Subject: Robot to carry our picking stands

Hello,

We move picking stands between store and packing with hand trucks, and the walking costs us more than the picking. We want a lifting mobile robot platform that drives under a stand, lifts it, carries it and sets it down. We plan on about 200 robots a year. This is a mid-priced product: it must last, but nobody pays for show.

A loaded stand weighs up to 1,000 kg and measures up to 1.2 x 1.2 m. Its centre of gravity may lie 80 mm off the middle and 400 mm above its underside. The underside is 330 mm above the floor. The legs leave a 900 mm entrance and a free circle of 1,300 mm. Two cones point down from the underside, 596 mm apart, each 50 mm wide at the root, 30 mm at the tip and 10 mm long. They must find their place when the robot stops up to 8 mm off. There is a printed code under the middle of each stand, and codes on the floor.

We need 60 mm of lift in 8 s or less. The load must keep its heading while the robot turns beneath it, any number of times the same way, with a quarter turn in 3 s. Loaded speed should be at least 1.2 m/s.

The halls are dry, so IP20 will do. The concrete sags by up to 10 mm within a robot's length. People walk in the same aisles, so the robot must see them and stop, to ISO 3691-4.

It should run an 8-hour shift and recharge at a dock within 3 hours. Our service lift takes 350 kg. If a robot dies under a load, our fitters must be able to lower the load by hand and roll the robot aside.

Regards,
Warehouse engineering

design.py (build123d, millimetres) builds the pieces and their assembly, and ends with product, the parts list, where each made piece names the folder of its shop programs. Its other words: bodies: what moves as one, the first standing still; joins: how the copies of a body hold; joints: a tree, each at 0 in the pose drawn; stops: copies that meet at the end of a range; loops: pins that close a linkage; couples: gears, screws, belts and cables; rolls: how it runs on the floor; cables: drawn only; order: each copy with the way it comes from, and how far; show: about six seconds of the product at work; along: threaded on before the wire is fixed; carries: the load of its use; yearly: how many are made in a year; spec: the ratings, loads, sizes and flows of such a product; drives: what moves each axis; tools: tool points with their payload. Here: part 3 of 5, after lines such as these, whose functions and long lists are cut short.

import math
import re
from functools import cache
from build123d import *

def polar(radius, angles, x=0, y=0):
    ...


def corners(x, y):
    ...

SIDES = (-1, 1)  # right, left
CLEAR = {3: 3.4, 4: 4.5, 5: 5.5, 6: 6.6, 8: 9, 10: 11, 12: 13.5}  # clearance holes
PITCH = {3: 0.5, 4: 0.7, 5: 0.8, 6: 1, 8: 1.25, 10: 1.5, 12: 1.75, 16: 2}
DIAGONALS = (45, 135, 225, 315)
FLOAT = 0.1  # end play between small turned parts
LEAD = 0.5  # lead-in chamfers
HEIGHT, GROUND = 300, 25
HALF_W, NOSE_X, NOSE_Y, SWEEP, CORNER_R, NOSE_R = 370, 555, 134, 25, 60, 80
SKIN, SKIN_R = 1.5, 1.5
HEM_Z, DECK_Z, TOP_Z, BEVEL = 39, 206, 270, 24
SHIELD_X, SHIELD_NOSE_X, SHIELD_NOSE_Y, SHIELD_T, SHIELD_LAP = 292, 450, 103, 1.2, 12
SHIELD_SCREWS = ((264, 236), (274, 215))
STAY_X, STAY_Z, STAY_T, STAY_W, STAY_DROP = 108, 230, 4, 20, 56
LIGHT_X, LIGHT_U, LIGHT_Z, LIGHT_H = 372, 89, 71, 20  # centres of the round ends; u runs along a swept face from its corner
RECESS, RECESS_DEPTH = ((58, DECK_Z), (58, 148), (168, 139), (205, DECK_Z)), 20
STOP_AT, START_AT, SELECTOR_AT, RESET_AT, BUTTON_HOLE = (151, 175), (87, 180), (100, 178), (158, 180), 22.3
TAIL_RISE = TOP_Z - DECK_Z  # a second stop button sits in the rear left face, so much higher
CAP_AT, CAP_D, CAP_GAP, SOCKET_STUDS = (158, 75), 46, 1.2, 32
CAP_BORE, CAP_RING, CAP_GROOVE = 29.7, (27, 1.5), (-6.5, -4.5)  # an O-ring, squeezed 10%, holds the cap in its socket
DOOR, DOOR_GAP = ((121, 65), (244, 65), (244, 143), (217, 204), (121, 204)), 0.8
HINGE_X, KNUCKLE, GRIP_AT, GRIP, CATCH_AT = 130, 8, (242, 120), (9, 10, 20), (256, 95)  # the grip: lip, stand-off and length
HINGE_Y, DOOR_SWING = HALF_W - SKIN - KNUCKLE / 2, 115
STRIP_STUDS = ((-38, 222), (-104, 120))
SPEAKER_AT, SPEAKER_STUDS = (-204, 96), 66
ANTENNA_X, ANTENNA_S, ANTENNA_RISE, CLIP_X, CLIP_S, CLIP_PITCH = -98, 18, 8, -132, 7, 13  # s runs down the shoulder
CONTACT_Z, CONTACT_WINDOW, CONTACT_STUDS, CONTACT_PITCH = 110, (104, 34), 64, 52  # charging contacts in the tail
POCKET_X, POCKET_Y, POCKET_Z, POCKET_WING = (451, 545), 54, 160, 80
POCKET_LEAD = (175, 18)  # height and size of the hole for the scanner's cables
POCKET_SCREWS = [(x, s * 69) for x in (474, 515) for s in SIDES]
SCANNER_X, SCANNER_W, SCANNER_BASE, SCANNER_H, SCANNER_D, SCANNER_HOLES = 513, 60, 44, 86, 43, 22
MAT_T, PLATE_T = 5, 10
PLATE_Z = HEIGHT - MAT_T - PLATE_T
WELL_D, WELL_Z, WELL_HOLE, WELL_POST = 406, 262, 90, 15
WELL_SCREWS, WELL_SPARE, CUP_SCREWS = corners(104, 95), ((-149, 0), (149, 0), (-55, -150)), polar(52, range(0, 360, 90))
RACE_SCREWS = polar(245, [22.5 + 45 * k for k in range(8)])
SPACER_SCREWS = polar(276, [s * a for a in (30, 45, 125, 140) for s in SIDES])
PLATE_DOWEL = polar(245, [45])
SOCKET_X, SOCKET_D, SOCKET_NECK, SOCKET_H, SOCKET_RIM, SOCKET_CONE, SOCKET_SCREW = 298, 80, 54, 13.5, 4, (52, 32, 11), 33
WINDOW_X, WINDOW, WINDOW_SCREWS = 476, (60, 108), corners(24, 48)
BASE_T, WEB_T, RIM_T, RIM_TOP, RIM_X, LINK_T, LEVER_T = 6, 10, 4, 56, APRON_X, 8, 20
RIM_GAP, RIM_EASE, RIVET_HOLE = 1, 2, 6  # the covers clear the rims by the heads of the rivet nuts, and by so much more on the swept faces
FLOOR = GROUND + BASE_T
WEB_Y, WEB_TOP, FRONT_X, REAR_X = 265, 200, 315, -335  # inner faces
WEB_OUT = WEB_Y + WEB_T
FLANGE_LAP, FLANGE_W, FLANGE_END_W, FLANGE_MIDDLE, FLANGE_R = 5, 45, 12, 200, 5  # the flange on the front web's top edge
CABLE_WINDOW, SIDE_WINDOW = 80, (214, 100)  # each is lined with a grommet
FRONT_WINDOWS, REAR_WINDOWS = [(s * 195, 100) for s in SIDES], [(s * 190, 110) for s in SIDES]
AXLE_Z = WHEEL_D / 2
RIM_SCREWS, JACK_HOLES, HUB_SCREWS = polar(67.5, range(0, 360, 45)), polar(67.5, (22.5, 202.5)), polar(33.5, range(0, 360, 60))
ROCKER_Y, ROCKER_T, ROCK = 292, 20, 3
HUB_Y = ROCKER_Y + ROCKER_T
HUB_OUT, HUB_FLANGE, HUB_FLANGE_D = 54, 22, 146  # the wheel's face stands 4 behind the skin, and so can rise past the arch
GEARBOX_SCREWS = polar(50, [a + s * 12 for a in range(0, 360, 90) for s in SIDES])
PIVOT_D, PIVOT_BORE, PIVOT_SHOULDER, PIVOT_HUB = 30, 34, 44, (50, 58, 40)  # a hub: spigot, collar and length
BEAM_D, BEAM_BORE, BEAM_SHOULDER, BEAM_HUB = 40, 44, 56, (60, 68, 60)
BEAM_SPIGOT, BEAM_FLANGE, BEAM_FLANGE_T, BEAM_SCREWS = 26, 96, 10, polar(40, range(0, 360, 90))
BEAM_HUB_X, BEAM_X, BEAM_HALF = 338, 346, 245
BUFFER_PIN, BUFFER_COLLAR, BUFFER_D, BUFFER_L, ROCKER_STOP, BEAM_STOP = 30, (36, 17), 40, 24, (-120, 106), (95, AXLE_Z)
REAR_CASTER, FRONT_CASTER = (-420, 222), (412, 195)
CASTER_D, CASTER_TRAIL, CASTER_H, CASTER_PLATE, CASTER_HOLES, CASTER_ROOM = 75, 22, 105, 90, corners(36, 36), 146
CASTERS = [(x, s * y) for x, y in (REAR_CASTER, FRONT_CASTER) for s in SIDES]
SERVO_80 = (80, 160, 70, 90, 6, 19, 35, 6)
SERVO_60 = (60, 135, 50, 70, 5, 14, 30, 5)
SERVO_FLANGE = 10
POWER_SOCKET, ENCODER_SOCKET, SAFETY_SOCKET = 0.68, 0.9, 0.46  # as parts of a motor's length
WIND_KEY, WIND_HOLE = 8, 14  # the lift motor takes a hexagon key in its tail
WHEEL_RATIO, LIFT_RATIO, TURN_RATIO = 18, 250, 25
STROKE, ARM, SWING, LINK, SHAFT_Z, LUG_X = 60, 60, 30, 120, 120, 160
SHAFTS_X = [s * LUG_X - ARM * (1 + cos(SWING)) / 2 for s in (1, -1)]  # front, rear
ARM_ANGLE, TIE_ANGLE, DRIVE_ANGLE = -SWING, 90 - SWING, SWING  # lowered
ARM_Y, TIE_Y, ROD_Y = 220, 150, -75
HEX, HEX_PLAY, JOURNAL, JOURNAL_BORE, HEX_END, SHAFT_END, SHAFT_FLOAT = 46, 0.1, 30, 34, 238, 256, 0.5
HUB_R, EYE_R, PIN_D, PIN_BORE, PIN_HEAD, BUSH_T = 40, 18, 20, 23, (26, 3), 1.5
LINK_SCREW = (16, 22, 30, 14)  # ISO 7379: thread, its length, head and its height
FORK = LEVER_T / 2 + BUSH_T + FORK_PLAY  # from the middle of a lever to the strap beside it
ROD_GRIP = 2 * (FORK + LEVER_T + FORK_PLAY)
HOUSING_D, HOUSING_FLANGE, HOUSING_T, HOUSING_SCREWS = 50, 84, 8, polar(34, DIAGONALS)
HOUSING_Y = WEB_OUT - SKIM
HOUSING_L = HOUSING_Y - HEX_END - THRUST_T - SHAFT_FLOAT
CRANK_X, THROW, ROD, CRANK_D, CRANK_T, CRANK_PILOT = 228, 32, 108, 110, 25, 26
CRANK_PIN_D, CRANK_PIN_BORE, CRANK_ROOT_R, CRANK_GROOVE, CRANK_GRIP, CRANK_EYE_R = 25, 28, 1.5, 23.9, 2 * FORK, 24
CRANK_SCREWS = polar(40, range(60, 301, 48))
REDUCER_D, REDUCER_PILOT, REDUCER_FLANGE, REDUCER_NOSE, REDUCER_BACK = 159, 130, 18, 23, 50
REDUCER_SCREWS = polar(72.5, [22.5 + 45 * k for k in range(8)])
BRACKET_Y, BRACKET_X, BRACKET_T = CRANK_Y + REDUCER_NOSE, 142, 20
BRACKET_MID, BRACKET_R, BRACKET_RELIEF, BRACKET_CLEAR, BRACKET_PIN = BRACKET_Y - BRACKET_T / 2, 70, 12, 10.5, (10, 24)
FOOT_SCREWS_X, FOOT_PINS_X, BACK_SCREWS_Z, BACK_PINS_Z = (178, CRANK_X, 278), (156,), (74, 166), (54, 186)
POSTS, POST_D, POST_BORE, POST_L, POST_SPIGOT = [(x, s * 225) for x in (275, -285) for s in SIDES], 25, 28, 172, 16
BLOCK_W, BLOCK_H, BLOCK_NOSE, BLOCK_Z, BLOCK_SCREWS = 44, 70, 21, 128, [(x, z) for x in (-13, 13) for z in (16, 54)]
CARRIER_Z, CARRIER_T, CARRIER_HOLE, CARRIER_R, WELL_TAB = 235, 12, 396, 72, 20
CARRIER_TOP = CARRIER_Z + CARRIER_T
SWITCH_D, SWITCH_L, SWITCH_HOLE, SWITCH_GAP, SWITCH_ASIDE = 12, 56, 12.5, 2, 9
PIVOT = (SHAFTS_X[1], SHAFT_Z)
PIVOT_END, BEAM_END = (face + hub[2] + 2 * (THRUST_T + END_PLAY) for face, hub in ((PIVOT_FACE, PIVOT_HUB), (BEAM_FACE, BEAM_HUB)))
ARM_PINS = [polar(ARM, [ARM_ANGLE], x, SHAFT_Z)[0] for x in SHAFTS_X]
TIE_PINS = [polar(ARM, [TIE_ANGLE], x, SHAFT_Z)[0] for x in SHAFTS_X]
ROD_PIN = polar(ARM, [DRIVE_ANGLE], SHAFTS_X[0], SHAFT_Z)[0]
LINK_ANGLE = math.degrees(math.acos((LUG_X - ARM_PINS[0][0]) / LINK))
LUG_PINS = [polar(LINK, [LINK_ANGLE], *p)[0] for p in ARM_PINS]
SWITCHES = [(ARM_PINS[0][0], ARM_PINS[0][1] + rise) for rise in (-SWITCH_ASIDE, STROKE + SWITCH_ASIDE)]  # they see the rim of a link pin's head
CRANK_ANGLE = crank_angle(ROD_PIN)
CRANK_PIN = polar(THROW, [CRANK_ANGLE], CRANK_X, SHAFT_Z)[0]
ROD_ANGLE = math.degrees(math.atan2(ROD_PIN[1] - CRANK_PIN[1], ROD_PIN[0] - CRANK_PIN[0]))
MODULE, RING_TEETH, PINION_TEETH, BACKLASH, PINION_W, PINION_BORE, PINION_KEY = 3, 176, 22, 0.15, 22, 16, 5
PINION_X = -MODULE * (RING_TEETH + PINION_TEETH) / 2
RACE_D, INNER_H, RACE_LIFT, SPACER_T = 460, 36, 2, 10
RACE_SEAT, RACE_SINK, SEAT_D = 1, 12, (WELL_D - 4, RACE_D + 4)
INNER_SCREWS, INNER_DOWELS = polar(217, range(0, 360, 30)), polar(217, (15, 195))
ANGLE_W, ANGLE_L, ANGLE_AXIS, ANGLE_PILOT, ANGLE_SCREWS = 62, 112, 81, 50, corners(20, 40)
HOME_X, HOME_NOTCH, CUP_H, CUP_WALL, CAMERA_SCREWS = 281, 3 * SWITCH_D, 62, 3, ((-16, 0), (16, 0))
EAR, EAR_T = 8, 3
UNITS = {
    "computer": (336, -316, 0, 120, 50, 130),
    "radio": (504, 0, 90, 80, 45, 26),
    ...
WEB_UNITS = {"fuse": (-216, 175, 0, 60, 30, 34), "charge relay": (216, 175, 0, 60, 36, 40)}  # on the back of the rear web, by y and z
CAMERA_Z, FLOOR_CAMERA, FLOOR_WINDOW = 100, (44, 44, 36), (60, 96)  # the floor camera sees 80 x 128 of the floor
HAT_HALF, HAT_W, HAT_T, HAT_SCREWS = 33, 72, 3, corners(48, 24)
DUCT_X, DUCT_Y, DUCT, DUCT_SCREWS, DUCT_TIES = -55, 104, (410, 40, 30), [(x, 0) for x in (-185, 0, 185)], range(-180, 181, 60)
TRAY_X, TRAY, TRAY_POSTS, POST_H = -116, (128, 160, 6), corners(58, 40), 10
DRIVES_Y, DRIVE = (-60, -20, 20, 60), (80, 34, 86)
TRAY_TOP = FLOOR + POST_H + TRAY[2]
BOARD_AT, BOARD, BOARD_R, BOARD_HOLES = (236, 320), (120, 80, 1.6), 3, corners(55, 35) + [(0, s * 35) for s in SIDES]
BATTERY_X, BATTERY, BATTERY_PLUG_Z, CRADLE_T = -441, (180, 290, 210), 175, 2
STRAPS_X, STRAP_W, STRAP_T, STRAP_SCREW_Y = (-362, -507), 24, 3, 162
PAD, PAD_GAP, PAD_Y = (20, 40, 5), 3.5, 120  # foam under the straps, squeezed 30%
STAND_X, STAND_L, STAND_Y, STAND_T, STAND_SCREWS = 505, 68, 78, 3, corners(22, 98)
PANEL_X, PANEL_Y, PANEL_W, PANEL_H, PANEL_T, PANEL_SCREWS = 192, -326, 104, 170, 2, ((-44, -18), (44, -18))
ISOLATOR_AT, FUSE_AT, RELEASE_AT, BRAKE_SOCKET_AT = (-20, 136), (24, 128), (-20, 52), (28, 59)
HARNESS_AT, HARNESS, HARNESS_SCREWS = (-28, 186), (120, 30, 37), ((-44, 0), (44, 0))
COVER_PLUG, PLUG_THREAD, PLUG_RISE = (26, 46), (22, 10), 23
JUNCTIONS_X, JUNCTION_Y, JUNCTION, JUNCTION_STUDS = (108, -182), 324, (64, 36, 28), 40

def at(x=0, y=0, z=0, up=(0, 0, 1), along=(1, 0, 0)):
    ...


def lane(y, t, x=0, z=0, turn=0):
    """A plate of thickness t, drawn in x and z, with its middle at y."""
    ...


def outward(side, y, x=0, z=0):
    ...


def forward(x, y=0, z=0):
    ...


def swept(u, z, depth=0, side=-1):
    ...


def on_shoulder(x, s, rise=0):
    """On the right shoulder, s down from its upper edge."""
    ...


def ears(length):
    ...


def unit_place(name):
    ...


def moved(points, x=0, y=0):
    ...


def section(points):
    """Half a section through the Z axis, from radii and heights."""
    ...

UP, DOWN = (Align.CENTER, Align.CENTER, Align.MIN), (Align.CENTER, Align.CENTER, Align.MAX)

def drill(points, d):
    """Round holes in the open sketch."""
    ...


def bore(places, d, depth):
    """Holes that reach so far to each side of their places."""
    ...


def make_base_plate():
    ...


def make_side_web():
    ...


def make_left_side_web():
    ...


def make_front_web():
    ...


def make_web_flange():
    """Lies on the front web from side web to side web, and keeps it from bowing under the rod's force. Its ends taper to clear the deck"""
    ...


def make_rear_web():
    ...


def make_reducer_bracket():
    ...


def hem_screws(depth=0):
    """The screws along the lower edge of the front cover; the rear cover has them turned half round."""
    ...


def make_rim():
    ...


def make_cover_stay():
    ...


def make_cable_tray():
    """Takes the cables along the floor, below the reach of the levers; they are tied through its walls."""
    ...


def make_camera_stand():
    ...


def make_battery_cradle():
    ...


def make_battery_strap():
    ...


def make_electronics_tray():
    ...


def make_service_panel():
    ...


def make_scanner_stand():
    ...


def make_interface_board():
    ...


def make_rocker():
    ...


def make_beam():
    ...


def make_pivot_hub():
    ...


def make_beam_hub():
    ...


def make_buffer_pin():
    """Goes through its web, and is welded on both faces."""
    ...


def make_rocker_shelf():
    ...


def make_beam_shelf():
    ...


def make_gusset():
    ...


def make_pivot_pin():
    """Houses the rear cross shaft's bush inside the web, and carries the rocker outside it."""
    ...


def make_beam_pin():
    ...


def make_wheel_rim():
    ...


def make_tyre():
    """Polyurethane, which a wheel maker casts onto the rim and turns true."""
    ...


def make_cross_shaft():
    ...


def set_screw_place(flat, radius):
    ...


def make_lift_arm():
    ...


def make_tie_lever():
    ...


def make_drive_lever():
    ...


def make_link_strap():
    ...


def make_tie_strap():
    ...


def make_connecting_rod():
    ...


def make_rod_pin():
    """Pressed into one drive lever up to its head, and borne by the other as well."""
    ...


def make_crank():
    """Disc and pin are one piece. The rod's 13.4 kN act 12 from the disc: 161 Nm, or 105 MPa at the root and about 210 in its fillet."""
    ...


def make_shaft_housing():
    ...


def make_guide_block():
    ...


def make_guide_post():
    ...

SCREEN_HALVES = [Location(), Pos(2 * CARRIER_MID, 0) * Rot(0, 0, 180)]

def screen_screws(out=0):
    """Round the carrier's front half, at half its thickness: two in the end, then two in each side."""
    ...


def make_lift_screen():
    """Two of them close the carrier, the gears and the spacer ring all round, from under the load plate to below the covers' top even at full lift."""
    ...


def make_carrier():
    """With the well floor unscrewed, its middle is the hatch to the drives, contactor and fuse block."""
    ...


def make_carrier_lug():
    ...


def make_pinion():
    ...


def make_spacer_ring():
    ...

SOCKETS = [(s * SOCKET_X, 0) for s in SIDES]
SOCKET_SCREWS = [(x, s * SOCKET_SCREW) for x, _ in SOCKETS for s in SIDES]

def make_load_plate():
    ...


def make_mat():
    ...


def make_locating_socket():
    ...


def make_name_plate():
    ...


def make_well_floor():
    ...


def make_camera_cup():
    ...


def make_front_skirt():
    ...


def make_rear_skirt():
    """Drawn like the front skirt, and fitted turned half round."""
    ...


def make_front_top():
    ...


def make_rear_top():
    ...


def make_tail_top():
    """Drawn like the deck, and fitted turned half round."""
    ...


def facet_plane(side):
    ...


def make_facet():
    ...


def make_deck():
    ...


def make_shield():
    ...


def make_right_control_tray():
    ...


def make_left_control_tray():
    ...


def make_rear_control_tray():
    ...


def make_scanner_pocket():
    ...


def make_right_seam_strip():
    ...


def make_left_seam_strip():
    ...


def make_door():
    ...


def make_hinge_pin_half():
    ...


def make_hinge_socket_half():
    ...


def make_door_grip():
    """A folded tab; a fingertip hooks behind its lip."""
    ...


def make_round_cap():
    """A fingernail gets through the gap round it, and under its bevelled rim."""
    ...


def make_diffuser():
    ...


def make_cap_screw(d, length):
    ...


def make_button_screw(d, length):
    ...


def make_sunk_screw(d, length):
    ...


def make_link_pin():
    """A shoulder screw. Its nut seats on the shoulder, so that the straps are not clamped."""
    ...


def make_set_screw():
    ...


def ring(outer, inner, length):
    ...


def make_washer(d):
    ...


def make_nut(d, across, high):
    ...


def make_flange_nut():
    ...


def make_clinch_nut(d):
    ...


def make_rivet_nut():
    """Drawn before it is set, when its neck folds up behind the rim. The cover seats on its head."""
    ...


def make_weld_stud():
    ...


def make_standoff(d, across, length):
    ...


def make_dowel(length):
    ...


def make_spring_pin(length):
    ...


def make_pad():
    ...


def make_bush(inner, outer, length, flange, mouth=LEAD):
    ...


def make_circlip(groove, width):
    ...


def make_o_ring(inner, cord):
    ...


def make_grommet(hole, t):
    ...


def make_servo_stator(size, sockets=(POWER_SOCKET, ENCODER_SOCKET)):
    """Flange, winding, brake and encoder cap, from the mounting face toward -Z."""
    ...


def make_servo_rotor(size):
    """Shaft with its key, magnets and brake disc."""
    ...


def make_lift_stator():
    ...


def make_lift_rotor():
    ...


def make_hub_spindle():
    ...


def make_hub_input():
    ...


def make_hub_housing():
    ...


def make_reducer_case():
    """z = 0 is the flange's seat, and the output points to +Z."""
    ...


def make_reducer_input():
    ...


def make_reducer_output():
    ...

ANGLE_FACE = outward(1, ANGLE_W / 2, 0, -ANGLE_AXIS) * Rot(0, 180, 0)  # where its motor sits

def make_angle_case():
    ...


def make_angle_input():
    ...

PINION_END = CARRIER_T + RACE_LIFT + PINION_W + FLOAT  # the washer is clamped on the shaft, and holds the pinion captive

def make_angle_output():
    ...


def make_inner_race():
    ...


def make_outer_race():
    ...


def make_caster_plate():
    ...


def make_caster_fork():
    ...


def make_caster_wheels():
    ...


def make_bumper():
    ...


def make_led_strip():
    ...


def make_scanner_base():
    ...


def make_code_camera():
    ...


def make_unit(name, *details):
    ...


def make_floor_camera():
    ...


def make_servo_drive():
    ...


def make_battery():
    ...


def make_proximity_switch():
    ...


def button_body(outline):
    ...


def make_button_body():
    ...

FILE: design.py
def make_stop_body():
    return button_body([(14.5, 0), (14.5, 4, 1), (0, 4)])


def cap(outline):
    with BuildPart() as part:
        revolve(section(outline), Axis.Z)
    return part.part


def make_button_cap():
    return cap([(0, 12), (12.5, 12), (12.5, 16, 1.5), (0, 16)])


def make_stop_neck():
    return cap([(0, 4), (12, 4), (12, 11), (10, 13), (10, 19), (6, 19), (6, 25), (0, 25)])


def make_stop_head():
    return cap([(0, 25), (6, 25), (6, 19), (20, 19, 2), (20, 29, 3), (0, 30)])


def make_knob():
    with BuildPart() as knob:
        revolve(section([(0, 12), (13, 12), (13, 20, 2), (0, 20)]), Axis.Z)
        with BuildSketch(Plane.XY.offset(20)):
            RectangleRounded(7, 24, 2)
        extrude(amount=10)
    return knob.part


def make_contact_block():
    with BuildPart() as block:
        with BuildSketch(Plane.XY.offset(-13)):
            RectangleRounded(29, 29, 2)
        extrude(amount=-6)
        with Locations((0, 0, -19)):
            Box(38, 20, 26, align=DOWN)
    return block.part


def make_isolator():
    with BuildPart() as isolator:
        with BuildSketch(Plane.XY.offset(-PANEL_T)):
            RectangleRounded(48, 48, 5)
        extrude(amount=-40)
        with Locations((0, 0, -PANEL_T)):
            Cylinder(11, PANEL_T + 12, align=UP)
        bore([(0, 0, 12)], 8, 10)
    return isolator.part


def make_isolator_knob():
    with BuildPart() as knob:
        add(make_knob())
        with Locations((0, 0, 12)):
            Cylinder(4, 9, align=DOWN)
    return knob.part


def make_control_fuse():
    """A panel holder, whose cap unscrews from the front."""
    return cap([(0, -38), (9, -38), (9, -13), (11, -13), (11, 0), (14, 0), (14, 4), (10, 4), (10, 16, 1.5), (0, 16)])


def make_brake_socket():
    """Takes 24 V from a portable battery, to open the wheel brakes when the pack is dead."""
    return cap([(0, -26), (9, -26), (9, -13), (11, -13), (11, 0), (14, 0), (14, 4), (6, 4), (6, -10), (0, -10)])


def on_studs(reach, width, t=3):
    """The flange of a fitting that goes on weld studs, behind the skin at z = 0."""
    with BuildPart() as flange:
        with BuildSketch():
            SlotCenterToCenter(2 * reach, width)
            drill([(s * reach, 0) for s in SIDES], 6)
        extrude(amount=-t)
    return flange.part


def make_speaker():
    with BuildPart() as speaker:
        add(on_studs(SPEAKER_STUDS, 16))
        with BuildSketch():
            RectangleRounded(100, 64, 12)
        extrude(amount=-15)
        with Locations((0, 0, -6)):
            Cone(10, 27, 6, align=UP, mode=Mode.SUBTRACT)
    return speaker.part


HARNESS_SOCKETS = [at(s * HARNESS[0] / 2, 0, PLUG_RISE, (s, 0, 0), (0, 1, 0)) for s in SIDES]  # front, rear


def make_harness_box():
    """Lies on z = 0, with a keyed socket in each end."""
    with BuildPart() as box:
        with BuildSketch():
            RectangleRounded(*HARNESS[:2], 1)
            drill(HARNESS_SCREWS, CLEAR[4])
        extrude(amount=HARNESS[2])
        bore([(x, y, HARNESS[2]) for x, y in HARNESS_SCREWS], 9, HARNESS[2] - EAR_T)
        with Locations(*HARNESS_SOCKETS):
            Cylinder(PLUG_THREAD[0] / 2, PLUG_THREAD[1], align=UP)
    return box.part


def make_cover_plug():
    """Coupling nut, shell and cable gland, from the socket's shoulder outward."""
    r, length, (d, deep) = COVER_PLUG[0] / 2, COVER_PLUG[1], PLUG_THREAD
    return cap([(0, deep + 1), (d / 2, deep + 1), (d / 2, 0), (r, 0), (r, 16), (r - 2, 16), (r - 2, 34), (r - 4, 36), (r - 4, length, 1), (0, length)])


def make_cover_junction():
    with BuildPart() as junction:
        add(on_studs(JUNCTION_STUDS, 16))
        with BuildSketch():
            RectangleRounded(*JUNCTION[:2], 3)
        extrude(amount=-JUNCTION[2])
    return junction.part


def make_charging_socket():
    with BuildPart() as socket:
        add(on_studs(SOCKET_STUDS, 16))
        Cylinder(18, 20, align=DOWN)
        bore([(0, 0)], CAP_BORE, 10)
        bore([(s * 7, 0, -10) for s in SIDES], 6, 7)
    return socket.part


def make_contact_holder():
    contact = make_contact()
    with BuildPart() as holder:
        add(on_studs(CONTACT_STUDS, 20))
        with Locations((0, 0, -8)):
            Box(CONTACT_WINDOW[0] + 8, CONTACT_WINDOW[1] + 10, 8, align=UP)
        with BuildSketch():
            RectangleRounded(CONTACT_WINDOW[0] - 1, CONTACT_WINDOW[1] - 1, 4)
        extrude(amount=SKIN + 1)
        with Locations(*[(s * CONTACT_PITCH / 2, 0, SKIN + 1) for s in SIDES]):
            add(contact, mode=Mode.SUBTRACT)
    return holder.part


def make_contact():
    """A copper pad on a foot that is moulded into the holder."""
    with BuildPart() as contact:
        Box(38, 25, 3, align=UP)
        chamfer(contact.edges().group_by(Axis.Z)[-1], 1)
        Box(24, 12, 5, align=DOWN)
        with Locations((0, 0, -5)):
            Box(32, 20, 2, align=DOWN)
    return contact.part


def make_magnetic_catch():
    with BuildPart() as catch:
        with BuildSketch():
            with Locations((-7, 0)):
                RectangleRounded(32, 16, 2)
            drill([(0, 0)], 6)
        extrude(amount=-3)
        with Locations((-16, 0)):
            Box(14, 16, 9, align=DOWN)
    return catch.part


def make_antenna():
    """Its SMA bulkhead goes through the shoulder along -Z, and the rod lies toward -X."""
    with BuildPart() as antenna:
        revolve(section([(0, -8), (3.175, -8), (3.175, 0), (7, 0), (7, 2), (6, 2), (6, ANTENNA_RISE + 6, 3), (0, ANTENNA_RISE + 6)]), Axis.Z)
        rod = at(0, 0, ANTENNA_RISE, (-1, 0, 0), (0, 1, 0))
        revolve(rod * section([(0, 0), (5, 0), (5, 26), (5.6, 26), (5.6, 46), (4.4, 49), (3, 87, 2), (0, 87)]), Axis((0, 0, ANTENNA_RISE), (1, 0, 0)))
    return antenna.part


def make_antenna_clip():
    reach = ANTENNA_S - CLIP_S
    with BuildPart() as clip:
        with BuildSketch():
            SlotCenterToCenter(CLIP_PITCH, 9)
            with Locations((0, -reach / 2)):
                Rectangle(5, reach)
            drill([(s * CLIP_PITCH / 2, 0) for s in SIDES], CLEAR[3])
        extrude(amount=1.5)
        with BuildSketch(Plane(forward(0, -reach, ANTENNA_RISE))):
            Circle(7.2)
            Circle(5.6, mode=Mode.SUBTRACT)
            with Locations((0, 7)):
                Rectangle(11.3, 12, mode=Mode.SUBTRACT)
        extrude(amount=2.5, both=True)
    return clip.part


# ---------------------------------------------------------------- places

HALF_TURN, FLIP = Rot(0, 0, 180), Rot(180, 0, 0)
hubs = [outward(s, HUB_Y, 0, AXLE_Z) for s in SIDES]
wheel_motors = [hub * Pos(0, 0, -ROCKER_T) * Rot(0, 0, -90 * s) for hub, s in zip(hubs, SIDES)]  # sockets to the rear
housings = [outward(s, HOUSING_Y, x, SHAFT_Z) for x in SHAFTS_X for s in SIDES]
pivots, beam_pivot = housings[2:], forward(FRONT_X + WEB_T, 0, AXLE_Z)
pivot_hubs, beam_hub = [outward(s, ROCKER_Y, *PIVOT) for s in SIDES], forward(BEAM_HUB_X, 0, AXLE_Z)
buffers = [outward(s, WEB_OUT, *ROCKER_STOP) for s in SIDES] + [forward(FRONT_X + WEB_T, *BEAM_STOP)]
arms = [lane(s * ARM_Y, LEVER_T, x, SHAFT_Z, ARM_ANGLE) for x in SHAFTS_X for s in SIDES]
tie_levers = [lane(s * TIE_Y, LEVER_T, x, SHAFT_Z, TIE_ANGLE) for x in SHAFTS_X for s in SIDES]
drive_levers = [lane(ROD_Y + s * (FORK + LEVER_T / 2), LEVER_T, SHAFTS_X[0], SHAFT_Z, DRIVE_ANGLE) for s in SIDES]
lugs = [lane(s * ARM_Y, LEVER_T, *p) for p in LUG_PINS for s in SIDES]
rod = lane(ROD_Y, LEVER_T, *CRANK_PIN, ROD_ANGLE)
eyes = [p * Pos(ARM, 0) for p in arms + tie_levers] + lugs + [rod * Pos(ROD, 0)]
link_pin = lambda side, y, p, head: outward(side, y, *p) * Rot(0, 90 - 90 * head, 0) * Pos(0, 0, -FORK - LINK_T)  # head: 1 outboard, -1 inboard
pins = [link_pin(s, y, p, head) for y, points, head in ((ARM_Y, ARM_PINS, 1), (TIE_Y, TIE_PINS, -1), (ARM_Y, LUG_PINS, 1)) for p in points for s in SIDES]
rod_pin = outward(-1, -ROD_Y - FORK - LEVER_T, *ROD_PIN)
reducer = outward(-1, -BRACKET_Y, CRANK_X, SHAFT_Z)
lift_motor = reducer * Pos(0, 0, -REDUCER_BACK)
crank = reducer * Pos(0, 0, REDUCER_NOSE) * Rot(0, 0, CRANK_ANGLE)
crank_pin = crank * Pos(THROW, 0, CRANK_T)
bracket_places = lambda xs, zs: [at(x, BRACKET_MID, GROUND, (0, 0, -1)) for x in xs] + [forward(FRONT_X + WEB_T, BRACKET_MID, z) for z in zs]
bracket_screws, bracket_pins = bracket_places(FOOT_SCREWS_X, BACK_SCREWS_Z), bracket_places(FOOT_PINS_X, BACK_PINS_Z)
blocks = [at(x, y, BLOCK_Z) * Rot(0, 0, 180 * (y < 0)) for x, y in POSTS]
screen_places = [half * place for half in SCREEN_HALVES for place in screen_screws(SKIN)]
angle_box = at(PINION_X, 0, CARRIER_Z)
turn_motor = angle_box * ANGLE_FACE
MESH = Rot(0, 0, 180 / PINION_TEETH)
control = lambda p, side: swept(*p, RECESS_DEPTH, side)
panel = lambda p: outward(-1, -PANEL_Y, PANEL_X + p[0], FLOOR + p[1])
buttons = [control(START_AT, -1), control(RESET_AT, 1), control(SELECTOR_AT, 1), panel(RELEASE_AT)]
TAIL_CONTROLS = Pos(0, 0, TAIL_RISE) * HALF_TURN
stop_discs = [control(STOP_AT, -1), TAIL_CONTROLS * control(STOP_AT, -1)]
stop_buttons = [disc * Pos(0, 0, 1) for disc in stop_discs]
floor_camera = at(z=CAMERA_Z) * Rot(0, 0, 90)
ducts = [at(DUCT_X, s * DUCT_Y, FLOOR) for s in SIDES]
cover_places = lambda depth: hem_screws(depth) + [HALF_TURN * p for p in hem_screws(depth)] + [outward(s, HALF_W - depth, STAY_X, STAY_Z) for s in SIDES]
cable_windows = [outward(s, WEB_OUT, *SIDE_WINDOW) for s in SIDES] + [forward(x, *p) for x, windows in ((FRONT_X + WEB_T, FRONT_WINDOWS), (REAR_X, REAR_WINDOWS)) for p in windows]
lights = [turn * flip for turn in (Location(), HALF_TURN) for flip in (Location(), Pos(0, 0, 2 * LIGHT_Z) * FLIP)]
inside = lambda side, p: outward(side, HALF_W - SKIN, *p)
speaker, catch, charging_socket = inside(-1, SPEAKER_AT), inside(-1, CATCH_AT), swept(*CAP_AT, SKIN)
contact_holder = HALF_TURN * forward(NOSE_X - SKIN, 0, CONTACT_Z)
harness_box, junctions = outward(1, WEB_OUT, *HARNESS_AT), [at(x, JUNCTION_Y, TOP_Z - SKIN) for x in JUNCTIONS_X]
cover_plugs = [harness_box * socket for socket in HARNESS_SOCKETS]
pair = lambda place, reach: [place * Pos(s * reach, 0) * FLIP for s in SIDES]
studs = [catch * FLIP, *pair(charging_socket, SOCKET_STUDS), *pair(speaker, SPEAKER_STUDS), *pair(contact_holder, CONTACT_STUDS), *[inside(s, p) * FLIP for s in SIDES for p in STRIP_STUDS]]
studs += [stud for junction in junctions for stud in pair(junction, JUNCTION_STUDS)]
hinges = [at(HINGE_X, -HINGE_Y, DOOR[0][1] + 0.3), at(HINGE_X, -HINGE_Y, DOOR[-1][1] - 0.3) * Rot(0, 180, 0)]
lift_switches = [outward(1, ARM_Y + FORK + LINK_T + LINK_SCREW[3] + SWITCH_GAP, *p) * FLIP for p in SWITCHES]
clip_screws = [on_shoulder(CLIP_X + s * CLIP_PITCH / 2, CLIP_S) for s in SIDES]


def each(places, points, z=0, flip=False):
    """Every point of a pattern on every place; flip turns a screw to point up the place's Z."""
    return [place * Pos(x, y, z) * (FLIP if flip else Location()) for place in places for x, y in points]


def level(points, z, flip=False):
    return each([Location()], points, z, flip)


def both_ends(places, length):
    return [p for place in places for p in (place * FLIP, place * Pos(0, 0, length))]


def copies_of(piece, places):
    return [place * piece for place in places]


ON_AXIS = [(0, 0)]
MOTOR_80_HOLES, MOTOR_60_HOLES = polar(SERVO_80[3] / 2, DIAGONALS), polar(SERVO_60[3] / 2, DIAGONALS)
SHELF_TOP, PLATE_TOP = CASTER_H + WEB_T, PLATE_Z + PLATE_T

if __name__ == "__main__":
    assembly = Compound(children=[
        at(z=GROUND) * make_base_plate(),  # Base plate-1
        lane(-WEB_Y - WEB_T / 2, WEB_T) * make_side_web(),  # Side web-1
        lane(WEB_Y + WEB_T / 2, WEB_T) * make_left_side_web(),  # Left side web-1
        forward(FRONT_X) * make_front_web(),  # Front web-1

        at(FRONT_X + WEB_T - FLANGE_LAP, 0, WEB_TOP) * make_web_flange(),  # Web flange-1
        forward(REAR_X - WEB_T) * make_rear_web(),  # Rear web-1
        lane(BRACKET_MID, BRACKET_T) * make_reducer_bracket(),  # Reducer bracket-1
        *copies_of(make_sunk_screw(8, 20), bracket_screws),  # Bracket screw
        *copies_of(make_spring_pin(BRACKET_PIN[1]), each(bracket_pins, ON_AXIS, -LEAD, True)),  # Bracket pin
        *copies_of(make_rim(), [Location(), HALF_TURN]),  # Rim
        *copies_of(make_cover_stay(), [at(STAY_X, s * (HALF_W - SKIN - RIM_GAP), STAY_Z, (s, 0, 0), (0, s, 0)) for s in SIDES]),  # Cover stay
        *copies_of(make_rivet_nut(), cover_places(SKIN + RIM_GAP)),  # Rivet nut
        at(BATTERY_X, 0, FLOOR) * make_battery_cradle(),  # Battery cradle-1
        *copies_of(make_grommet(CABLE_WINDOW, WEB_T), cable_windows),  # Large grommet
        *copies_of(make_cable_tray(), ducts),  # Cable tray
        *copies_of(make_button_screw(4, 6), each(ducts, DUCT_SCREWS, SKIN)),  # Cable tray screw
        *copies_of(make_pivot_pin(), pivots),  # Pivot pin
        *copies_of(make_cap_screw(8, 20), each([beam_pivot], BEAM_SCREWS, BEAM_FLANGE_T)),  # Pivot screw
        *copies_of(make_washer(12), each(pivots, ON_AXIS, PIVOT_END)),  # Pivot washer
        *copies_of(make_cap_screw(12, 25), each(pivots, ON_AXIS, PIVOT_END + 4)),  # Pivot end screw
        *copies_of(make_pivot_hub(), pivot_hubs),  # Pivot hub
        *copies_of(make_bush(PIVOT_D, PIVOT_BORE, 16, 42), both_ends(pivot_hubs, PIVOT_HUB[2])),  # Pivot bush
        beam_pivot * make_beam_pin(),  # Beam pin-1
        beam_pivot * Pos(0, 0, BEAM_END) * make_washer(16),  # Beam washer-1
        beam_pivot * Pos(0, 0, BEAM_END + 5) * make_cap_screw(16, 30),  # Beam end screw-1
        beam_hub * make_beam_hub(),  # Beam hub-1
        *copies_of(make_bush(BEAM_D, BEAM_BORE, 26, 53), both_ends([beam_hub], BEAM_HUB[2])),  # Beam bush
        *copies_of(make_buffer_pin(), buffers),  # Buffer pin
        *copies_of(ring(BUFFER_D, BUFFER_PIN, BUFFER_L), each(buffers, ON_AXIS, BUFFER_COLLAR[1])),  # Buffer rubber
        *copies_of(make_rocker(), [lane(s * (ROCKER_Y + ROCKER_T / 2), ROCKER_T, 0, AXLE_Z) for s in SIDES]),  # Rocker
        forward(BEAM_X, 0, AXLE_Z) * make_beam(),  # Beam-1
        *copies_of(make_rocker_shelf(), [at(x, y, CASTER_H, along=(0, y, 0)) for x, y in CASTERS[:2]]),  # Rocker shelf
        *copies_of(make_beam_shelf(), [at(x, y, CASTER_H) * HALF_TURN for x, y in CASTERS[2:]]),  # Beam shelf
        *copies_of(make_gusset(), [at(REAR_CASTER[0] + s * WEB_T / 2, s * ROCKER_Y, SHELF_TOP, (-s, 0, 0), (0, -s, 0)) for s in SIDES] + [lane(y, WEB_T, BEAM_X + ROCKER_T, SHELF_TOP) for _, y in CASTERS[2:]]),  # Gusset
        *copies_of(make_caster_plate(), level(CASTERS, 0)),  # Caster plate
        *copies_of(make_caster_fork(), level(CASTERS, 0)),  # Caster fork
        *copies_of(make_caster_wheels(), [lane(y, 0, x - CASTER_TRAIL, CASTER_D / 2) for x, y in CASTERS]),  # Caster wheels
        *copies_of(make_cap_screw(8, 16), each(level(CASTERS, 0), CASTER_HOLES, CASTER_H - 8, True)),  # Caster screw
        *copies_of(make_servo_stator(SERVO_80, (POWER_SOCKET, ENCODER_SOCKET, SAFETY_SOCKET)), wheel_motors),  # Servo stator
        *copies_of(make_servo_rotor(SERVO_80), wheel_motors),  # Servo rotor
        lift_motor * make_lift_stator(),  # Lift stator-1
        lift_motor * make_lift_rotor(),  # Lift rotor-1
        *copies_of(make_cap_screw(6, 20), each(wheel_motors + [lift_motor], MOTOR_80_HOLES, -SERVO_FLANGE, True)),  # Servo screw
        *copies_of(make_hub_spindle(), hubs),  # Hub spindle
        *copies_of(make_hub_input(), wheel_motors),  # Hub input
        *copies_of(make_hub_housing(), hubs),  # Hub housing
        *copies_of(make_cap_screw(8, 30), each(wheel_motors, GEARBOX_SCREWS, 0, True)),  # Spindle screw
        *copies_of(make_cap_screw(5, 8), each(hubs, HUB_SCREWS, HUB_OUT - 5.3)),  # Hub screw
        *copies_of(make_wheel_rim(), hubs),  # Wheel rim
        *copies_of(make_tyre(), hubs),  # Tyre
        *copies_of(make_cap_screw(6, 35), each(hubs, RIM_SCREWS, HUB_OUT - 7)),  # Rim screw
        *copies_of(make_cross_shaft(), [lane(0, 0, x, SHAFT_Z, ARM_ANGLE + 30) for x in SHAFTS_X]),  # Cross shaft
        *copies_of(make_shaft_housing(), housings[:2]),  # Shaft housing
        *copies_of(make_bush(JOURNAL, JOURNAL_BORE, 16, 42), each(housings, ON_AXIS, -HOUSING_L, True)),  # Shaft bush
        *copies_of(make_cap_screw(8, 16), each(housings, HOUSING_SCREWS, HOUSING_T)),  # Housing screw
        *copies_of(make_lift_arm(), arms),  # Lift arm
        *copies_of(make_tie_lever(), tie_levers),  # Tie lever
        *copies_of(make_drive_lever(), drive_levers),  # Drive lever
        *copies_of(make_set_screw(), [p * set_screw_place(flat, HEX / 2 + 12) for places, flat in ((arms, 180), (tie_levers, 90), (drive_levers, 180)) for p in places]),  # Lever screw
        *copies_of(make_bush(PIN_D, PIN_BORE, 11.5, 30), both_ends(eyes, LEVER_T)),  # Eye bush
        *copies_of(make_link_strap(), [lane(s * ARM_Y + k * s * (FORK + LINK_T / 2), LINK_T, *p, LINK_ANGLE) for p in ARM_PINS for s in SIDES for k in SIDES]),  # Link strap
        *copies_of(make_tie_strap(), [lane(s * TIE_Y + k * s * (FORK + LINK_T / 2), LINK_T, *TIE_PINS[1]) for s in SIDES for k in SIDES]),  # Tie strap
        *copies_of(make_link_pin(), pins),  # Link pin
        *copies_of(make_nut(LINK_SCREW[0], 24, 16), each(pins, ON_AXIS, 0, True)),  # Link nut
        rod_pin * make_rod_pin(),  # Rod pin-1
        rod * make_connecting_rod(),  # Connecting rod-1
        crank * make_crank(),  # Crank-1
        *copies_of(make_bush(CRANK_PIN_D, CRANK_PIN_BORE, 11.5, 35, 1), both_ends([rod], LEVER_T)),  # Crank bush
        *copies_of(make_cap_screw(10, 30), each([crank], CRANK_SCREWS, CRANK_T - 11)),  # Crank screw
        rod_pin * Pos(0, 0, ROD_GRIP) * make_circlip(19, 2.6),  # Pin circlip-1
        crank_pin * Pos(0, 0, CRANK_GRIP) * make_circlip(CRANK_GROOVE, 3),  # Crank circlip-1
        reducer * make_reducer_case(),  # Reducer case-1
        lift_motor * make_reducer_input(),  # Reducer input-1
        reducer * Rot(0, 0, CRANK_ANGLE) * make_reducer_output(),  # Reducer output-1
        *copies_of(make_cap_screw(8, 30), each([reducer], REDUCER_SCREWS, -REDUCER_FLANGE, True)),  # Reducer screw
        *copies_of(make_guide_block(), blocks),  # Guide block
        *copies_of(make_bush(POST_D, POST_BORE, 21.5, 35), both_ends(blocks, BLOCK_H)),  # Guide bush
        *copies_of(make_cap_screw(8, 25), [b * outward(1, WEB_OUT - POSTS[1][1], *p) for b in blocks for p in BLOCK_SCREWS]),  # Block screw
        *copies_of(make_guide_post(), level(POSTS, CARRIER_Z)),  # Guide post
        *copies_of(make_washer(8), level(POSTS, CARRIER_TOP)),  # Post washer
        *copies_of(make_cap_screw(8, 20), level(POSTS, CARRIER_TOP + 4)),  # Post screw
        *copies_of(make_proximity_switch(), lift_switches + level([(HOME_X, 0)], PLATE_Z - SPACER_T - SWITCH_GAP)),  # Proximity switch
        *copies_of(make_nut(SWITCH_D, 18, 6), both_ends([outward(1, WEB_Y, *p) for p in SWITCHES], WEB_T) + both_ends(level([(HOME_X, 0)], CARRIER_Z), CARRIER_T)),  # Switch nut
        at(z=CARRIER_Z) * make_carrier(),  # Carrier-1
        *copies_of(make_carrier_lug(), lugs),  # Carrier lug
        *copies_of(make_lift_screen(), SCREEN_HALVES),  # Lift screen
        *copies_of(make_button_screw(4, 8), screen_places),  # Screen screw
        at(z=CARRIER_TOP) * make_inner_race(),  # Inner race-1
        at(z=CARRIER_TOP) * make_outer_race(),  # Outer race-1
        *copies_of(make_cap_screw(8, 35), level(INNER_SCREWS, CARRIER_TOP + INNER_H - RACE_SINK)),  # Race screw
        *copies_of(make_spring_pin(24), level(INNER_DOWELS, CARRIER_Z)),  # Race dowel
        angle_box * make_angle_case(),  # Angle case-1
        turn_motor * make_angle_input(),  # Angle input-1
        angle_box * MESH * make_angle_output(),  # Angle output-1
        *copies_of(make_cap_screw(6, 20), each([angle_box], ANGLE_SCREWS, -8, True)),  # Angle screw
        turn_motor * make_servo_stator(SERVO_60),  # Turn stator-1
        turn_motor * make_servo_rotor(SERVO_60),  # Turn rotor-1
        *copies_of(make_cap_screw(5, 20), each([turn_motor], MOTOR_60_HOLES, -SERVO_FLANGE, True)),  # Turn motor screw
        at(PINION_X, 0, CARRIER_TOP + RACE_LIFT) * MESH * make_pinion(),  # Pinion-1
        angle_box * Pos(0, 0, PINION_END) * make_washer(6),  # Pinion washer-1
        angle_box * Pos(0, 0, PINION_END + 2) * make_cap_screw(6, 16),  # Pinion screw-1
        at(z=PLATE_Z - SPACER_T) * make_spacer_ring(),  # Spacer ring-1
        at(z=PLATE_Z) * make_load_plate(),  # Load plate-1
        at(z=PLATE_TOP) * make_mat(),  # Mat-1
        at(*PLATE_DOWEL[0], PLATE_Z - SPACER_T - 12) * make_dowel(30),  # Plate dowel-1
        *copies_of(make_cap_screw(8, 30), level(RACE_SCREWS, PLATE_TOP - 6)),  # Plate screw
        *copies_of(make_sunk_screw(8, 20), level(SPACER_SCREWS, PLATE_TOP)),  # Spacer screw
        *copies_of(make_locating_socket(), level(SOCKETS, PLATE_TOP)),  # Locating socket
        *copies_of(make_sunk_screw(4, 12), level(SOCKET_SCREWS, PLATE_TOP + SOCKET_RIM)),  # Socket screw
        at(WINDOW_X, 0, PLATE_TOP) * make_name_plate(),  # Name plate-1
        *copies_of(make_button_screw(3, 6), level(moved(WINDOW_SCREWS, WINDOW_X), PLATE_TOP + SHIELD_T)),  # Name plate screw
        *copies_of(make_standoff(3, 5.5, WELL_POST), level(WELL_SCREWS, CARRIER_TOP)),  # Well standoff
        at(z=WELL_Z) * make_well_floor(),  # Well floor-1
        *copies_of(make_button_screw(3, 8), level(WELL_SCREWS + CUP_SCREWS, WELL_Z + SKIN)),  # Well screw
        *copies_of(make_nut(3, 5.5, 2.4), level(CUP_SCREWS, WELL_Z - CUP_WALL, True)),  # Cup nut
        at(z=WELL_Z) * make_camera_cup(),  # Camera cup-1
        at(z=WELL_Z - CUP_H + CUP_WALL) * make_code_camera(),  # Rack camera-1
        *copies_of(make_button_screw(3, 8), level(CAMERA_SCREWS, WELL_Z - CUP_H, True)),  # Camera screw
        unit_place("computer") * make_unit("computer", 5, 12),  # Computer-1
        unit_place("radio") * make_unit("radio"),  # Radio-1
        unit_place("safety") * make_unit("safety", 6, 0, 2),  # Safety controller-1
        unit_place("contactor") * make_unit("contactor", 3),  # Contactor-1
        unit_place("fuse") * make_unit("fuse"),  # Main fuse-1
        unit_place("fuse block") * make_unit("fuse block", 4, 0, 2),  # Fuse block-1
        unit_place("precharge") * make_unit("precharge", 1),  # Precharge unit-1
        unit_place("chopper") * make_unit("chopper", 1, 12),  # Brake chopper-1
        unit_place("charge relay") * make_unit("charge relay", 4),  # Charge relay-1
        unit_place("converter") * make_unit("converter", 3, 12),  # Converter-1
        at(z=FLOOR) * make_camera_stand(),  # Camera stand-1
        floor_camera * make_floor_camera(),  # Floor camera-1
        unit_place("gyro") * make_unit("gyro", 1),  # Gyro-1
        *copies_of(make_cap_screw(4, 8), [p for name, size in (UNITS | WEB_UNITS).items() for p in each([unit_place(name)], ears(size[3]), EAR_T)] + each([floor_camera], ears(FLOOR_CAMERA[0]), EAR_T) + level(HAT_SCREWS, FLOOR + HAT_T)),  # Unit screw
        *copies_of(make_standoff(4, 7, POST_H), level(moved(TRAY_POSTS, TRAY_X), FLOOR)),  # Tray standoff
        at(TRAY_X, 0, FLOOR + POST_H) * make_electronics_tray(),  # Electronics tray-1
        *copies_of(make_cap_screw(4, 12), level(moved(TRAY_POSTS, TRAY_X), TRAY_TOP)),  # Tray screw
        *copies_of(make_servo_drive(), level([(TRAY_X, y) for y in DRIVES_Y], TRAY_TOP)),  # Servo drive
        *copies_of(make_cap_screw(4, 8), level([p for y in DRIVES_Y for p in moved(ears(DRIVE[0]), TRAY_X, y)], TRAY_TOP + EAR_T)),  # Drive screw
        *copies_of(make_standoff(3, 5.5, POST_H), level(moved(BOARD_HOLES, *BOARD_AT), FLOOR)),  # Board standoff
        at(*BOARD_AT, FLOOR + POST_H) * make_interface_board(),  # Interface board-1
        *copies_of(make_button_screw(3, 8), level(moved(BOARD_HOLES, *BOARD_AT), FLOOR + POST_H + BOARD[2])),  # Board screw
        at(BATTERY_X, 0, FLOOR + CRADLE_T) * make_battery(),  # Battery-1
        *copies_of(make_battery_strap(), level([(x, 0) for x in STRAPS_X], FLOOR)),  # Battery strap
        *copies_of(make_pad(), level([(x, s * PAD_Y) for x in STRAPS_X for s in SIDES], FLOOR + CRADLE_T + BATTERY[2] + PAD_GAP)),  # Battery pad
        *copies_of(make_cap_screw(5, 8), level([(x, s * STRAP_SCREW_Y) for x in STRAPS_X for s in SIDES], FLOOR + STRAP_T)),  # Strap screw
        at(PANEL_X, PANEL_Y, FLOOR) * make_service_panel(),  # Service panel-1
        *copies_of(make_cap_screw(5, 8), level(moved(STAND_SCREWS, STAND_X), FLOOR + STAND_T) + level(moved(PANEL_SCREWS, PANEL_X, PANEL_Y), FLOOR + PANEL_T)),  # Foot screw
        panel(ISOLATOR_AT) * make_isolator(),  # Isolator-1
        panel(ISOLATOR_AT) * make_isolator_knob(),  # Isolator knob-1
        panel(FUSE_AT) * make_control_fuse(),  # Control fuse-1
        panel(BRAKE_SOCKET_AT) * make_brake_socket(),  # Brake socket-1
        at(STAND_X, 0, FLOOR) * make_scanner_stand(),  # Scanner stand-1
        Location() * make_scanner_pocket(),  # Scanner pocket-1
        forward(POCKET_X[0], 0, POCKET_LEAD[0]) * make_grommet(POCKET_LEAD[1], SKIN),  # Grommet-1
        at(SCANNER_X, 0, POCKET_Z) * make_scanner_base(),  # Scanner-1
        *copies_of(make_cap_screw(4, 10), level(moved(corners(SCANNER_HOLES, SCANNER_HOLES), SCANNER_X - 4), POCKET_Z - SKIN - STAND_T, True)),  # Scanner screw
        *copies_of(make_clinch_nut(5), level(POCKET_SCREWS, DECK_Z - 2 * SKIN, True)),  # Pocket nut
        *copies_of(make_button_screw(5, 8), level(POCKET_SCREWS, DECK_Z)),  # Deck screw
        Location() * make_front_skirt(),  # Front skirt-1
        Location() * make_front_top(),  # Front top-1
        at(z=DECK_Z - SKIN) * make_deck(),  # Deck-1
        Location() * make_shield(),  # Shield-1
        *copies_of(make_clinch_nut(4), [outward(s, HALF_W - SKIN - SHIELD_T, *p) * FLIP for s in SIDES for p in SHIELD_SCREWS]),  # Shield nut
        Location() * make_right_control_tray(),  # Right control tray-1
        Location() * make_left_control_tray(),  # Left control tray-1
        HALF_TURN * make_rear_skirt(),  # Rear skirt-1
        Location() * make_rear_top(),  # Rear top-1
        at(z=TOP_Z - SKIN) * HALF_TURN * make_tail_top(),  # Tail top-1
        TAIL_CONTROLS * make_rear_control_tray(),  # Rear control tray-1
        *copies_of(make_facet(), [Location(facet_plane(s)[0]) for s in SIDES]),  # Facet
        Location() * make_right_seam_strip(),  # Right seam strip-1
        Location() * make_left_seam_strip(),  # Left seam strip-1
        *copies_of(make_button_screw(4, 16), cover_places(0)),  # Cover screw
        *copies_of(make_button_screw(4, 6), [outward(s, HALF_W, *p) for s in SIDES for p in SHIELD_SCREWS]),  # Shield screw
        *copies_of(make_weld_stud(), studs),  # Weld stud
        *copies_of(make_flange_nut(), each(studs[:7], ON_AXIS, 3) + each(studs[7:11], ON_AXIS, SKIN) + each(studs[11:], ON_AXIS, 3)),  # Stud nut
        lane(SKIN / 2 - HALF_W, SKIN) * make_door(),  # Door-1
        at(GRIP_AT[0], -HALF_W, GRIP_AT[1]) * make_door_grip(),  # Door grip-1
        *copies_of(make_hinge_pin_half(), hinges),  # Hinge pin half
        *copies_of(make_hinge_socket_half(), each(hinges, ON_AXIS, FLOAT)),  # Hinge socket half
        catch * make_magnetic_catch(),  # Door catch-1
        charging_socket * make_charging_socket(),  # Charging socket-1
        swept(*CAP_AT) * make_round_cap(),  # Round cap-1
        swept(*CAP_AT) * Pos(0, 0, sum(CAP_GROOVE) / 2) * make_o_ring(*CAP_RING),  # Cap ring-1
        harness_box * make_harness_box(),  # Harness box-1
        *copies_of(make_cap_screw(4, 10), each([harness_box], HARNESS_SCREWS, EAR_T)),  # Harness screw
        *copies_of(make_cover_plug(), cover_plugs),  # Cover plug
        *copies_of(make_cover_junction(), junctions),  # Cover junction
        speaker * make_speaker(),  # Speaker-1
        contact_holder * make_contact_holder(),  # Contact holder-1
        contact_holder * Pos(CONTACT_PITCH / 2, 0, SKIN + 1) * make_contact(),  # Plus contact-1
        contact_holder * Pos(-CONTACT_PITCH / 2, 0, SKIN + 1) * make_contact(),  # Minus contact-1
        *copies_of(make_diffuser(), lights),  # Diffuser
        *copies_of(make_led_strip(), lights),  # LED strip
        *copies_of(make_bumper(), [Location(), HALF_TURN]),  # Bumper
        on_shoulder(ANTENNA_X, ANTENNA_S) * make_antenna(),  # Antenna-1
        on_shoulder(ANTENNA_X, ANTENNA_S, -SKIN) * FLIP * make_nut(6.35, 8, 2),  # Antenna nut-1
        on_shoulder(CLIP_X, CLIP_S) * make_antenna_clip(),  # Antenna clip-1
        *copies_of(make_button_screw(3, 6), each(clip_screws, ON_AXIS, 1.5)),  # Clip screw
        *copies_of(make_nut(3, 5.5, 2.4), each(clip_screws, ON_AXIS, -SKIN, True)),  # Clip nut
        *copies_of(ring(60, BUTTON_HOLE, 1), stop_discs),  # Stop disc
        *copies_of(make_stop_body(), stop_buttons),  # Stop body
        *copies_of(make_stop_neck(), stop_buttons),  # Stop neck
        *copies_of(make_stop_head(), stop_buttons),  # Stop head
        *copies_of(make_contact_block(), stop_buttons),  # Stop contacts
        buttons[0] * make_button_body(),  # Start body-1
        buttons[0] * make_button_cap(),  # Start head-1
        buttons[0] * make_contact_block(),  # Start contacts-1
        buttons[1] * make_button_body(),  # Reset body-1
        buttons[1] * make_button_cap(),  # Reset head-1
        buttons[1] * make_contact_block(),  # Reset contacts-1
        buttons[2] * make_button_body(),  # Selector body-1
        buttons[2] * make_knob(),  # Selector head-1
        buttons[2] * make_contact_block(),  # Selector contacts-1
        buttons[3] * make_button_body(),  # Release body-1
        buttons[3] * make_knob(),  # Release head-1
        buttons[3] * make_contact_block(),  # Release contacts-1
        *copies_of(ring(29, 22, 6), each([*stop_discs, *buttons[:3]], ON_AXIS, -SKIN, True) + each([buttons[3], panel(FUSE_AT)], ON_AXIS, -PANEL_T, True) + [panel(ISOLATOR_AT)] + each([panel(BRAKE_SOCKET_AT)], ON_AXIS, -PANEL_T, True)),  # Panel nut
    ])

# ---------------------------------------------------------------- product


def n(name, *numbers):
    return [f"{name}-{k}" for k in numbers]


def run(name, first, last=None):
    """Copies first to last, or 1 to first."""
    return n(name, *(range(first, last + 1) if last else range(1, first + 1)))


def share(name, k, count):
    """The k-th set of so many copies."""
    return run(name, (k - 1) * count + 1, k * count)


def one(*names):
    return [f"{name}-1" for name in names]


def made(name, material, finish, **more):
    return {name: {"folder": name.lower().replace(" ", "_"), "material": material, "finish": finish, **more}}


def bought(name, what, material, finish, grams, *threads, **more):
    return {name: {"bought": what, "material": material, "finish": finish, "grams": grams, **({"threads": [t for group in threads for t in group]} if threads else {}), **more}}


def standard(finish="zinc steel", **parts):
    return {name.replace("_", " "): {"bought": what, "finish": finish} for name, what in parts.items()}


def thread(d, points, z0, z1, male=False, pitch=None, place=Location()):
    return [{"male": male, "d": d, "pitch": pitch or PITCH[d], "from": spot(place, x, y, z0), "to": spot(place, x, y, z1)} for x, y in points]


def spot(place, x=0, y=0, z=0):
    return [round(v, 3) for v in (place * Pos(x, y, z)).position]


def way(place, sign=1):
    return [round(sign * v, 5) for v in place.z_axis.direction]


def put(copies, source, travel):
    return {"put": [copies] if isinstance(copies, str) else copies, "from": source, "travel": travel}


def led(copies, *path):
    return {"put": [copies] if isinstance(copies, str) else copies, "path": [list(p) for p in path]}


def group(name, first, *steps):
    return {"group": name, "steps": [{"put": [first] if isinstance(first, str) else first}, *steps]}


def hinge(name, on, moves, x, y, z, axis, **more):
    return {"name": name, "type": "hinge", "on": on, "moves": moves, "at": [x, y, z], "axis": axis, **more}


X, Y, Z = [1, 0, 0], [0, 1, 0], [0, 0, 1]
BACK, RIGHT, BELOW = [-1, 0, 0], [0, -1, 0], [0, 0, -1]
HANDS = ((1, "right", -1), (2, "left", 1))
LINKS = [(2 * j + k, f"{end} {hand}", s, j) for j, end in enumerate(("front", "rear")) for k, hand, s in HANDS]
S355, S235, DC01, INOX, ALU, TOOL = "structural steel S355", "mild steel S235", "steel DC01", "stainless steel 304", "aluminium 6061-T6", "alloy steel 42CrMo4"
BLACK, WHITE, ZINC, PLASTIC = "#1c1c1e paint", "#eeeeee paint", "zinc steel", "black plastic"
BUSH = ("mild steel strip with sintered bronze and PTFE lining", "tin-plated steel")
SERVO = "servo motor 48 V 750 W 3000 rpm 2.39 Nm, 80 mm, with 24 V spring brake, 17-bit encoder and a separate sin/cos safety encoder PL d on its own socket"
LIFT_SERVO = f"servo motor 48 V 750 W 3000 rpm 2.39 Nm, 80 mm, with 24 V spring brake 3.2 Nm, 17-bit hollow encoder and {WIND_KEY} mm hexagon socket for winding by hand"
SMALL_SERVO = "servo motor 48 V 400 W 3000 rpm 1.27 Nm, 60 mm, with 24 V spring brake and 17-bit encoder"
HUB = f"planetary hub gearbox {WHEEL_RATIO}:1, 120 Nm, 8 kN wheel load, sealed"
REDUCER = f"cycloidal reducer {LIFT_RATIO}:1, 412 Nm at 15 rpm and 590 Nm at 4.5 rpm, with main bearings, sealed"
ANGLE = f"right-angle planetary gearbox {TURN_RATIO}:1, 40 Nm, size 60"
SLEW = f"crossed-roller slewing ring, bore {WELL_D}, external gear m{MODULE} z{RING_TEETH}, sealed"
CASTER = "twin-wheel swivel castor 75 mm, polyurethane, 400 kg"
STOP = "low-profile emergency stop switch 22 mm, flat 40 mm head on a yellow neck, 24 V 3 A, 2 NC"
OPERATORS = {
    "Start": ("green push button 22 mm, 24 V 3 A, 1 NO", "#3fae1e plastic"),
    "Reset": ("blue push button 22 mm, 24 V 3 A, 1 NO", "#2f6fe0 plastic"),
    "Selector": ("two-position mode selector 22 mm, 24 V 3 A, 1 NO + 1 NC", PLASTIC),
    "Release": ("two-position brake release selector 22 mm, 24 V 3 A, 3 NO + 1 NC", PLASTIC),
}
HYBRID = "60 V, 2 poles of 30 A, 12 of 3 A and one coaxial"
ISOLATOR, CHARGER = "battery isolator switch 60 V DC 100 A", "charging contact block, 2 poles, 60 V 40 A"

pieces = {}
